**Kick-off: 48-well cell culture plate with lid**

Laboratories that grow many small cell samples side by side want a clear, single-use 48-well plate with a lid. We plan for 500,000 a year at a factory cost below 0.60 euro each, before any work bought outside.

**Fits.** The footprint follows ANSI/SLAS 1: 127.76 x 85.48 mm, ±0.25. Readers expect 6 rows of 8 wells at 13.1 mm pitch, centred. Robot grippers need 10 mm of clear height on the long sides and press there with 26 N a jaw at mid-length. People lift it with wet gloves.

**Wells.** Each needs at least 0.8 cm² of flat floor, clear enough for a microscope below, and 1.5 ml to the brim. The usual fill is 0.5 ml. Cells must attach to the floor. Nothing may touch the floors from below, on the bench or in a stack.

**Lid.** Gas must reach every well while dust stays out and evaporation stays slow. Neither condensate nor the spilt contents of one well may reach another. The lid must seat in only one orientation and lift with under 0.5 N.

**Use.** Plates stand ten high, filled, in a humid incubator at 37 °C. The outside gets a brief wipe with 70% ethanol. Closed height is at most 25 mm and empty mass at most 80 g. The plate is delivered sterile.

**Us.** We are a plastics moulder. Two presses are free for this, with no labour for hand finishing. Any step other than moulding is bought outside.

The designer's answer:

**What the grid, the stack and the gripper ask**

The reader fixes the well centres, so the work lies in the 13.1 mm between them. Each pitch must hold a bore, its walls and something that parts one sample from the next.

The worst stack load is on the bottom lid, with nine plates above it. Each weighs about 68 g empty and carries 48 x 0.5 ml, or 24 g, so the load is 9 x 0.092 kg x 9.81 = 8.1 N; I allow 10 N. It has to reach the bench without passing through a well floor. The gripper's 26 N a jaw is larger, and it acts on a thin side wall.

**Dividing 13.1 mm between two wells**

I choose an 11.6 mm bore at the mouth, which leaves 1.5 mm between bores. That divides into two 0.5 mm rims and a 0.5 mm groove. A 12 mm bore would give more floor, but with the same groove it leaves rims of 0.3 mm, too thin for the 0.2 mm radius on both edges.

The bore tapers 0.5° a side to 11.3 mm at the floor. Inside the 0.2 mm floor radius the flat is 10.9 mm across, or 0.93 cm². A depth of 16.5 mm gives 1.7 ml to the brim. The 25 mm height limit would allow deeper wells, but they add resin for volume nobody asked for.

Below the deck the cup walls are 0.8 mm thick and merge where neighbours meet. This ties the array together and leaves hollow pockets between every four wells, which saves mass. The 1.2 mm floors hang 1.8 mm above the bench.

**Keeping one sample out of the next**

The simple top is a flat sheet with 48 holes. A drop on it can lie across two mouths. Instead, the deck sits 2 mm below the mouths and each well has its own rounded rim. The deck is one connected trough inside the upper wall and holds about 7 ml, several times one full well.

The lid has the same problem upside down, because condensate runs across a flat ceiling. Each well therefore gets its own ring under the lid, 0.6 mm high. Neighbouring rings are 0.6 mm apart at their tips. With the lid pushed fully to one side, a tip still ends 0.3 mm short of the next well's rim.

**A lid that breathes and goes on one way**

A snap lid or a gasket would slow evaporation more, but it would block gas and add to the lifting force. I use a loose lid held by its own weight, 0.18 N.

Six supports under the ceiling land on the plate's upper wall and hold the ring tips 0.3 mm above the mouths. Air enters through a 1 mm gap below the skirt, rises through a 0.4 mm channel, and crosses the wall between the supports. The turns hinder dust. Letting the skirt stand on the plate's shoulder would also carry the stack, but it would close the air inlet.

The skirt overlaps the plate by 6.5 mm. Six slim ribs inside it centre the lid with 0.25 mm of play a side.

A printed mark would show the right orientation but not enforce it. Instead, two corners at one short end have a 12 mm radius, and the other two are nearly square. On a reversed lid the rounded corners land on the plate's square ones, which reach about 4 mm past them. That end stays 6.5 mm up, which is plain to see.

**Standing ten high and being gripped**

The next plate's 1.5 mm base wall stands on the edge of the lid, round a ridge 1 mm high. Play round the ridge is 0.38 mm a side along the plate and 0.24 mm across, and a 0.5 mm chamfer guides the plate on. The ridge has a 3 mm gap at the square end so that water can run off.

The load passes through the six supports into the upper wall and down to the base. The flat of that wall's edge is about 0.37 mm wide and each support tip 1.24 mm, so the pressure, shared equally, is 10 / (6 x 0.37 x 1.24) = 3.6 MPa, which is low for polystyrene.

The base wall is 12 mm high, all of it below the lid. Each long side has 160 upright grooves, 0.15 mm deep at 0.65 mm pitch, for wet gloves. Six ribs a side tie the base wall to the outer wells, and the middle four stand one pitch apart, where the gripper presses. At each short end, two ribs and a middle gusset stiffen the wide margin of the deck.

**Polystyrene from two moulds**

Polystyrene is clear, stiff and cheap, and 37 °C is far below its softening point. Polycarbonate would survive steam sterilising, but irradiation makes that unnecessary, and its price per kilogram works against the 0.60 euro aim. Both pieces use the same medical grade.

Thermoforming needs cheaper tools. However, one 13.1 mm square of sheet would have to stretch to about 4.4 times its area to form a well. An average thickness of 1.2 mm would need sheet over 5 mm thick, and the floors would still vary. Injection moulding sets every floor between two steel faces.

Both pieces release in a straight pull. The main walls have 1° of draft, and the wells and the ribs under the deck 0.5°. The grip grooves run out at the shoulder so that the cavity can lift off. Each mould has one hot valve gate in the middle. On the plate it feeds the deck between the four centre wells, clear of the optical floors and the foot. On the lid it sits in a 0.3 mm dimple. There is no sprue to trim by hand.

Two pieces suit the two presses. At an assumed 20 s cycle, 500,000 shots take 500,000 x 20 / 3,600 = 2,800 hours a year on each.

**From press to pack**

Nothing in the plate or lid is bought in, glued or screwed.

1. Mould both pieces, cool them flat and inspect them.
2. Send the open plate for oxygen plasma treatment, because bare polystyrene wets poorly and cells hold badly to it.
3. Have the rounded corners matched and the lid lowered straight down, also outside.
4. Have the set sealed in a peel pack and irradiated.

**Check against the brief**

- **Footprint:** met at nominal size. Shrinkage of about 0.5% is 0.6 mm on the length, more than the tolerance, so the mould must allow for it and first shots must be measured.
- **Well grid:** met, 6 x 8 at 13.1 mm, centred.
- **Flat floor and volume:** met, 0.93 cm² and 1.7 ml.
- **Clarity and cell attachment:** to be tested on moulded, treated plates.
- **Floors untouched:** met, 1.8 mm above the bench and 0.8 mm above the ridge level in a stack.
- **Clear grip height:** met, 12 mm.
- **Wet-glove grip:** to be tested.
- **Gripper force:** to be tested on the gripped plate. I take the base wall alone, as a simply supported beam 10.8 mm high and 1.35 mm thick at the grooves. Without ribs at the two middle wells, the middle bay would be 39.3 mm between rib centres and the wall would see 26 x 39.3 / 4 / 3.28 = 78 MPa, too much for polystyrene. With them the bay is 13.1 mm, and the same sum gives 26 x 13.1 / 4 / 3.28 = 26 MPa, below the 40 MPa or so at which polystyrene breaks. The shoulder and upper wall take a share that this sum leaves out. It also leaves out the notch effect of the grooves, which are stretched where the wall bends over the ribs; that must be worked out before release.
- **Gas, dust and evaporation:** to be tested. The open path favours gas over slow drying.
- **Separation of samples:** to be tested. The trough has the volume, but a 0.5 mm groove can draw liquid up towards the rims. If any crosses, the bore must shrink to widen the groove; the floor has 0.13 cm² to spare.
- **One orientation:** met.
- **Lifting force:** met dry, 0.18 N; to be tested with condensate at the supports.
- **Stack of ten:** to be tested for slow bending of the lid's edge and the shoulder at 37 °C. The pressure at the supports is low.
- **Incubator at 37 °C:** met by the material, which softens at about 90 °C.
- **Ethanol wipe:** to be tested, since alcohol can craze stressed polystyrene.
- **Closed height and mass:** met, 22.6 mm and 68 g.
- **Sterile delivery:** to be tested after irradiation.
- **Yearly volume:** to be tested. The wall shared by two wells reaches 1.8 mm and will set the cooling time.
- **Cost:** not costed. One cheap resin, two pieces, and no bought parts or trimming serve it, but 68 g of resin, two press cycles and a share of both moulds must still be priced against 0.60 euro.

The steel between two rims is only about 0.43 mm wide just above its rounded tip. That comes with separate rims, and whether such steel lasts 500,000 shots a year is still open. The toolmaker must settle it before the mould is ordered; if it won't last, a smaller bore has to make room for thicker steel.

design.py (build123d, millimetres) builds the pieces and their assembly, and ends with product, the parts list, where each made piece names the folder of its shop programs. Its other words: bodies: what moves as one, the first standing still; joints: a tree, each at 0 in the pose drawn; loose: taken away before the rest moves; stops: copies that meet at the end of a range; order: each copy with the way it comes from, and how far; show: about six seconds of the product at work; carries: the load of its use; yearly: how many are made in a year; spec: the ratings, loads, sizes and flows of such a product.

FILE: design.py
"""48-well cell culture plate with a loose, keyed lid: two mouldings in clear polystyrene."""
from math import radians, tan

from build123d import *


# Base
LENGTH, WIDTH, CORNER_R = 127.76, 85.48, 2.2  # footprint of an SBS plate
SHOULDER_Z = 12
BASE_WALL = 1.5  # takes the grip, and stands on the edge of the lid below in a stack
WALL, SHEET = 0.9, 1.2  # upper wall; shoulder, deck, floors and lid panel
DRAFT = 1
EDGE_R, INSIDE_R = 0.2, 0.35  # edges and well floors; inside corners of the walls
GRIP_PITCH, GRIP_COUNT = 0.65, 160  # serrations on each long side
GRIP_ANGLE, GRIP_DEPTH, GRIP_Z = 110, 0.15, 0.6  # their section, and their end above an unbroken foot

# Upper wall and deck
TOP_LENGTH, TOP_WIDTH = 124, 82  # SBS top
TOP_CORNER_R, KEY_R = 0.7, 12
HEIGHT, DECK_Z = 19.5, 17.5

# Wells
COLUMNS, ROWS, PITCH = 8, 6, 13.1  # wells 48
MOUTH_D, DEPTH, WELL_DRAFT = 11.6, 16.5, 0.5  # 1.0 cm2 of floor, 1.7 ml to the brim
RIM_D = 12.6  # each well's own rim above the deck, 0.5 clear of the next and 1 clear of the wall
WELL_WALL = 0.8  # below the deck
NECK_R = 0.4  # blend where a well joins its neighbour below the deck

# Ribs under the deck
RIB, RIB_DRAFT = 0.9, 0.5
RIB_COLUMNS, RIB_ROWS = (0, 2, 3, 4, 5, 7), (1, 4)  # the middle four back the wall where a gripper presses
GUSSET_X, GUSSET_Z = 55.5, 5

# Lid
LID_GAP = 0.4  # round the upper wall, as an SBS lid
SKIRT_WALL, SKIRT_Z = 1.1, 13  # SBS lid: 127 x 85, and 6.5 down over the plate
LEAD_IN = 0.5  # at the skirt's mouth and on the stacking ridge
PAD_SPAN, PAD_HEIGHT = 4 * PITCH, 0.9  # supports that rest on the rim
PAD_LENGTH, PAD_WIDTH = 3.6, 1.4
GUIDE_R, GUIDE_SUNK, GUIDE_DRAFT = 0.6, 0.25, 4  # centring ribs in the skirt
RING_ROOT, RING_TIP, RING_HEIGHT = 0.8, 0.4, 0.6  # condensation rings, 0.6 apart at their tips
RIDGE_WIDTH, RIDGE_HEIGHT, LOW_DRAFT = 1.2, 1, 5  # stacking ridge
RIDGE_GAP = 3  # at the square end; lets water run off the panel
DIMPLE_D, DIMPLE_DEPTH, DIMPLE_SLOPE = 4, 0.3, 45  # sinks the gate's mark below the panel
LID_LIFT = 40

UNDER_SHOULDER_Z = SHOULDER_Z - SHEET
UNDER_DECK_Z = DECK_Z - SHEET
UNDER_FLOOR_Z = HEIGHT - DEPTH - SHEET
CEILING_Z = HEIGHT + PAD_HEIGHT
PANEL_Z = CEILING_Z + SHEET
RING_D = (MOUTH_D + RIM_D) / 2
COLUMN_X = [(i - (COLUMNS - 1) / 2) * PITCH for i in range(COLUMNS)]
ROW_Y = [(i - (ROWS - 1) / 2) * PITCH for i in range(ROWS)]


def lean(height, angle=DRAFT):
    return height * tan(radians(angle))


def wells():
    return GridLocations(PITCH, PITCH, COLUMNS, ROWS)


def drafted(sketch, start, end, angle=DRAFT, blend=0):
    """The sketch carried up or down between two heights, narrowing to an edge rounded by blend."""
    prisms = []
    for face in sketch.faces():
        with BuildPart(mode=Mode.PRIVATE) as prism:
            extrude(face, amount=end - start, dir=(0, 0, 1))
            sides = prism.faces().filter_by(Plane.XY, reverse=True)
            draft(sides, Plane.XY, angle if end > start else -angle)
            if blend:
                fillet(prism.edges().group_by(Axis.Z)[-1 if end > start else 0], blend)
        prisms.append(Pos(Z=start) * prism.solid())
    return prisms


def keyed(grow):
    """The upper wall's outline at the shoulder, grown all round. Two broad corners key the lid."""
    with BuildSketch(mode=Mode.PRIVATE) as outline:
        Rectangle(TOP_LENGTH + 2 * grow, TOP_WIDTH + 2 * grow)
        fillet(outline.vertices().group_by(Axis.X)[-1], KEY_R + grow)
        fillet(outline.vertices().group_by(Axis.X)[0], TOP_CORNER_R + max(grow, 0))
    return outline.sketch


def footprint(inset):
    with BuildSketch(mode=Mode.PRIVATE) as outline:
        RectangleRounded(LENGTH - 2 * inset, WIDTH - 2 * inset, CORNER_R - inset)
    return outline.sketch


def cups():
    """The outside of the wells under the deck. Neighbours share a wall; the outer rows stand free of the upper wall."""
    with BuildSketch(mode=Mode.PRIVATE) as array:
        with wells():
            Circle(MOUTH_D / 2 + WELL_WALL - lean(HEIGHT - UNDER_DECK_Z, WELL_DRAFT))
        necks = [v for v in array.vertices() if min(abs(v.Y - y) for y in ROW_Y) > NECK_R]
        fillet(necks, NECK_R)
    return array.sketch


def ribs():
    """A gusset in the middle of each end, and ribs from the outer wells to the wall."""
    reach = PITCH + WELL_WALL
    with BuildPart(mode=Mode.PRIVATE) as webs:
        with BuildSketch(mode=Mode.PRIVATE) as middle:
            Rectangle(LENGTH, RIB)
        add(drafted(middle.sketch, UNDER_DECK_Z, GUSSET_Z, RIB_DRAFT))
        with BuildSketch(Plane.XZ):
            Polygon((-LENGTH / 2, GUSSET_Z), (LENGTH / 2, GUSSET_Z),
                    (GUSSET_X, UNDER_DECK_Z), (-GUSSET_X, UNDER_DECK_Z), align=None)
        extrude(amount=RIB, both=True, mode=Mode.SUBTRACT)

        with BuildSketch(mode=Mode.PRIVATE) as at_ends:
            with Locations([(s * (COLUMN_X[-1] + reach), ROW_Y[i]) for i in RIB_ROWS for s in (-1, 1)]):
                Rectangle(2 * reach, RIB)
        add(drafted(at_ends.sketch, UNDER_DECK_Z, UNDER_FLOOR_Z, RIB_DRAFT))
        with BuildSketch(mode=Mode.PRIVATE) as at_sides:
            with Locations([(COLUMN_X[i], s * (ROW_Y[-1] + reach)) for i in RIB_COLUMNS for s in (-1, 1)]):
                Rectangle(RIB, 2 * reach)
        add(drafted(at_sides.sketch, UNDER_DECK_Z, UNDER_FLOOR_Z, RIB_DRAFT))
    return webs.part


def underside():
    """The hollow under the plate, round the wells and ribs."""
    with BuildPart(mode=Mode.PRIVATE) as hollow:
        add(drafted(footprint(BASE_WALL), 0, UNDER_SHOULDER_Z, blend=INSIDE_R))
        add(drafted(keyed(-WALL), UNDER_SHOULDER_Z, UNDER_DECK_Z, blend=INSIDE_R))
        add(drafted(cups(), UNDER_DECK_Z, UNDER_FLOOR_Z, WELL_DRAFT), mode=Mode.SUBTRACT)
        add(ribs(), mode=Mode.SUBTRACT)
    return hollow.part


def make_plate():
    with BuildPart(mode=Mode.PRIVATE) as groove:
        with BuildSketch(Plane.XY.offset(GRIP_Z)):
            with Locations((0, WIDTH / 2 - lean(GRIP_Z) - GRIP_DEPTH)):
                rise = GRIP_PITCH / 3
                spread = lean(rise, GRIP_ANGLE / 2)
                Polygon((0, 0), (spread, rise), (-spread, rise), align=None)
        extrude(amount=SHOULDER_Z, dir=(0, -lean(1), 1))

    with BuildPart() as plate:
        # Base and upper wall
        add(drafted(footprint(0), 0, SHOULDER_Z))
        add(drafted(keyed(0), SHOULDER_Z, HEIGHT))
        # One sunken deck runs between all the rims and round the outer ones, and takes what is spilt
        with BuildSketch(mode=Mode.PRIVATE) as deck:
            add(keyed(-WALL))
            with wells():
                Circle(RIM_D / 2, mode=Mode.SUBTRACT)
        add(drafted(deck.sketch, HEIGHT, DECK_Z, blend=EDGE_R), mode=Mode.SUBTRACT)
        # Tapered wells with flat optical floors
        with BuildSketch(mode=Mode.PRIVATE) as mouth:
            Circle(MOUTH_D / 2)
        bore = drafted(mouth.sketch, HEIGHT, HEIGHT - DEPTH, WELL_DRAFT, EDGE_R)
        with wells():
            add(bore, mode=Mode.SUBTRACT)
        # Rounded rims leave no land for a drop to lie on
        fillet(plate.edges().group_by(Axis.Z)[-1], EDGE_R)
        # The roots of cups, ribs and rings are left sharp
        add(underside(), mode=Mode.SUBTRACT)
        # Serrated grips
        with PolarLocations(0, 2), GridLocations(GRIP_PITCH, 0, GRIP_COUNT, 1):
            add(groove.part, mode=Mode.SUBTRACT)
    return plate.part


def make_lid():
    skirt_length, skirt_width = TOP_LENGTH + 2 * LID_GAP, TOP_WIDTH + 2 * LID_GAP
    with BuildPart(mode=Mode.PRIVATE) as ring:
        with BuildSketch(Plane.XZ):
            with Locations((RING_D / 2, CEILING_Z)):
                Polygon((RING_ROOT / 2, 0), (-RING_ROOT / 2, 0),
                        (-RING_TIP / 2, -RING_HEIGHT), (RING_TIP / 2, -RING_HEIGHT), align=None)
        revolve(axis=Axis.Z)

    with BuildPart() as lid:
        # Panel and skirt
        add(drafted(keyed(LID_GAP + SKIRT_WALL), SKIRT_Z, PANEL_Z, blend=EDGE_R))
        add(drafted(keyed(LID_GAP), SKIRT_Z, CEILING_Z, blend=INSIDE_R), mode=Mode.SUBTRACT)
        chamfer(lid.faces().sort_by(Axis.Z)[0].inner_wires()[0].edges(), LEAD_IN)
        # The stacking ridge has the upper wall's outline, so that a plate's base or another lid goes over it
        with BuildSketch(mode=Mode.PRIVATE) as ridge:
            add(keyed(0))
            add(keyed(-RIDGE_WIDTH), mode=Mode.SUBTRACT)
        add(drafted(ridge.sketch, PANEL_Z, PANEL_Z + RIDGE_HEIGHT, LOW_DRAFT))
        chamfer(lid.faces().sort_by(Axis.Z)[-1].outer_wire().edges(), LEAD_IN)
        with BuildSketch(Plane.XY.offset(PANEL_Z)):
            Rectangle(LENGTH / 2, RIDGE_GAP, align=(Align.MAX, Align.CENTER))
        extrude(amount=RIDGE_HEIGHT, taper=-LOW_DRAFT, mode=Mode.SUBTRACT)
        # Each well has a ring of its own over its rim, which keeps condensate from running across the ceiling
        with wells():
            add(ring.part)
        # Supports hold the rings clear of the mouths, and air passes between them
        with BuildSketch(mode=Mode.PRIVATE) as pads:
            with GridLocations(PAD_SPAN, skirt_width + PAD_WIDTH - PAD_LENGTH, 2, 2):
                SlotOverall(PAD_LENGTH, PAD_WIDTH, rotation=90)
            with GridLocations(skirt_length + PAD_WIDTH - PAD_LENGTH, 0, 2, 1):
                SlotOverall(PAD_LENGTH, PAD_WIDTH)
        add(drafted(pads.sketch, CEILING_Z, HEIGHT, LOW_DRAFT))
        # A centring rib runs out below each support
        with BuildSketch(mode=Mode.PRIVATE) as guides:
            with GridLocations(PAD_SPAN, skirt_width + 2 * GUIDE_SUNK, 2, 2):
                Circle(GUIDE_R)
            with GridLocations(skirt_length + 2 * GUIDE_SUNK, 0, 2, 1):
                Circle(GUIDE_R)
        add(drafted(guides.sketch, CEILING_Z, SKIRT_Z + 2 * LEAD_IN, GUIDE_DRAFT))
        # Dimple of the gate, between the four middle rings; the ceiling dips under it to keep the wall even
        with BuildSketch(Plane.XY.offset(CEILING_Z)):
            Circle(DIMPLE_D / 2 + DIMPLE_DEPTH)
        extrude(amount=-DIMPLE_DEPTH, taper=DIMPLE_SLOPE)
        with BuildSketch(Plane.XY.offset(PANEL_Z)):
            Circle(DIMPLE_D / 2)
        extrude(amount=-DIMPLE_DEPTH, taper=DIMPLE_SLOPE, mode=Mode.SUBTRACT)
    return lid.part


if __name__ == "__main__":
    assembly = Compound(children=[
        Location((0, 0, 0)) * make_plate(),  # Plate-1
        Location((0, 0, 0)) * make_lid(),  # Lid-1
    ])

LID_GRIP = [0, -TOP_WIDTH / 2 - LID_GAP - SKIRT_WALL, (SKIRT_Z + PANEL_Z) / 2]
BASE_GRIP = [0, -WIDTH / 2, SHOULDER_Z / 2]
LID_N, BOTH_N = 0.18, 0.66  # weights, empty
NEST_N = 2.3  # an assumed 3 N of friction at a nest's spring, less the weight
TIP_N = 1  # an assumed light touch of a pipette tip on the floor
CARRY = 50  # lifted clear of the bench

product = {
    "name": "48-well cell culture plate with lid",
    "yearly": 500000,
    # The open plate is plasma-treated, and the closed set is irradiated in a peel pack; both are done outside the shop
    "pieces": {
        "Plate": {"folder": "plate", "material": "PS medical", "finish": "clear"},
        "Lid": {"folder": "lid", "material": "PS medical", "finish": "clear"},
    },
    "bodies": {"plate": ["Plate-1"], "lid": ["Lid-1"]},
    # The skirt guides the lid for 6.5 mm; above that the hand carries it freely
    "joints": [{"name": "lift", "type": "slide", "on": "plate", "moves": "lid", "at": [0, 0, HEIGHT],
                "axis": [0, 0, 1], "range": [0, LID_LIFT], "loose": True}],
    "stops": [{"joint": "lift", "at": 0, "between": ["Lid-1", "Plate-1"]}],
    "order": [{"put": ["Plate-1"]}, {"put": ["Lid-1"], "from": [0, 0, 1], "travel": LID_LIFT}],
    "show": [{"move": {"lift": LID_LIFT}, "seconds": 2.5}, {"move": {"lift": LID_LIFT}, "seconds": 1},
             {"move": {"lift": 0}, "seconds": 2.5}],
    "carries": [{"on": ["Lid-1"], "newtons": 10}],  # a stack of ten filled plates
    "spec": {
        "size": [LENGTH, WIDTH, PANEL_Z + RIDGE_HEIGHT],
        "grams": 68,
        "loads": [{"on": "Plate-1", "newtons": 26, "way": [0, 1, 0], "at": BASE_GRIP}],  # one of a gripper's two jaws
        "mates": [["Plate-1", "SBS plate"], ["Plate-1", "wells 48"], ["Plate-1", "SBS top"], ["Lid-1", "SBS lid"]],
        "wetted": ["Plate-1", "Lid-1"],
        "meets": ["water", "ethanol"],  # ethanol only as a brief 70% wipe of the outside
        "range_c": [-20, 50],
        "acts": [
            {"act": "lift", "mate": "bench", "from": 0, "to": CARRY, "grip": "Plate-1", "at": BASE_GRIP,
             "by": ["weight"], "curve": [[0, BOTH_N], [CARRY, BOTH_N]], "source": "worked"},
            {"act": "plate lid off", "joint": "lift", "from": 0, "to": LID_LIFT, "grip": "Lid-1", "at": LID_GRIP,
             "hold": "Plate-1", "by": ["weight"], "curve": [[0, LID_N], [LID_LIFT, LID_N]], "source": "worked"},
            {"act": "pipette into a well, lid off", "mate": "pipette tip", "from": 0, "to": DEPTH, "hold": "Plate-1",
             "grip": "Plate-1", "at": BASE_GRIP,  # the hand that steadies the plate; the other holds the pipette
             "by": ["the floor of the well"], "curve": [[0, 0], [DEPTH - 0.1, 0], [DEPTH, TIP_N]], "source": "worked"},
            {"act": "plate lid on", "joint": "lift", "from": LID_LIFT, "to": 0, "grip": "Lid-1", "at": LID_GRIP,
             "hold": "Plate-1", "by": ["weight"], "curve": [[LID_LIFT, -LID_N], [0, -LID_N]], "source": "worked"},
            {"act": "stack over the ridge of another lid", "mate": "SBS lid", "from": CARRY, "to": 0,
             "grip": "Plate-1", "at": BASE_GRIP, "by": ["weight"],
             "curve": [[CARRY, -BOTH_N], [0, -BOTH_N]], "source": "worked"},
            {"act": "plate in nest", "mate": "SBS nest", "from": CARRY, "to": 0, "grip": "Plate-1", "at": BASE_GRIP,
             "by": ["weight", "friction of the nest's spring"],
             "curve": [[CARRY, -BOTH_N], [4, -BOTH_N], [3, NEST_N], [0, NEST_N]], "source": "worked"},
        ],
    },
}
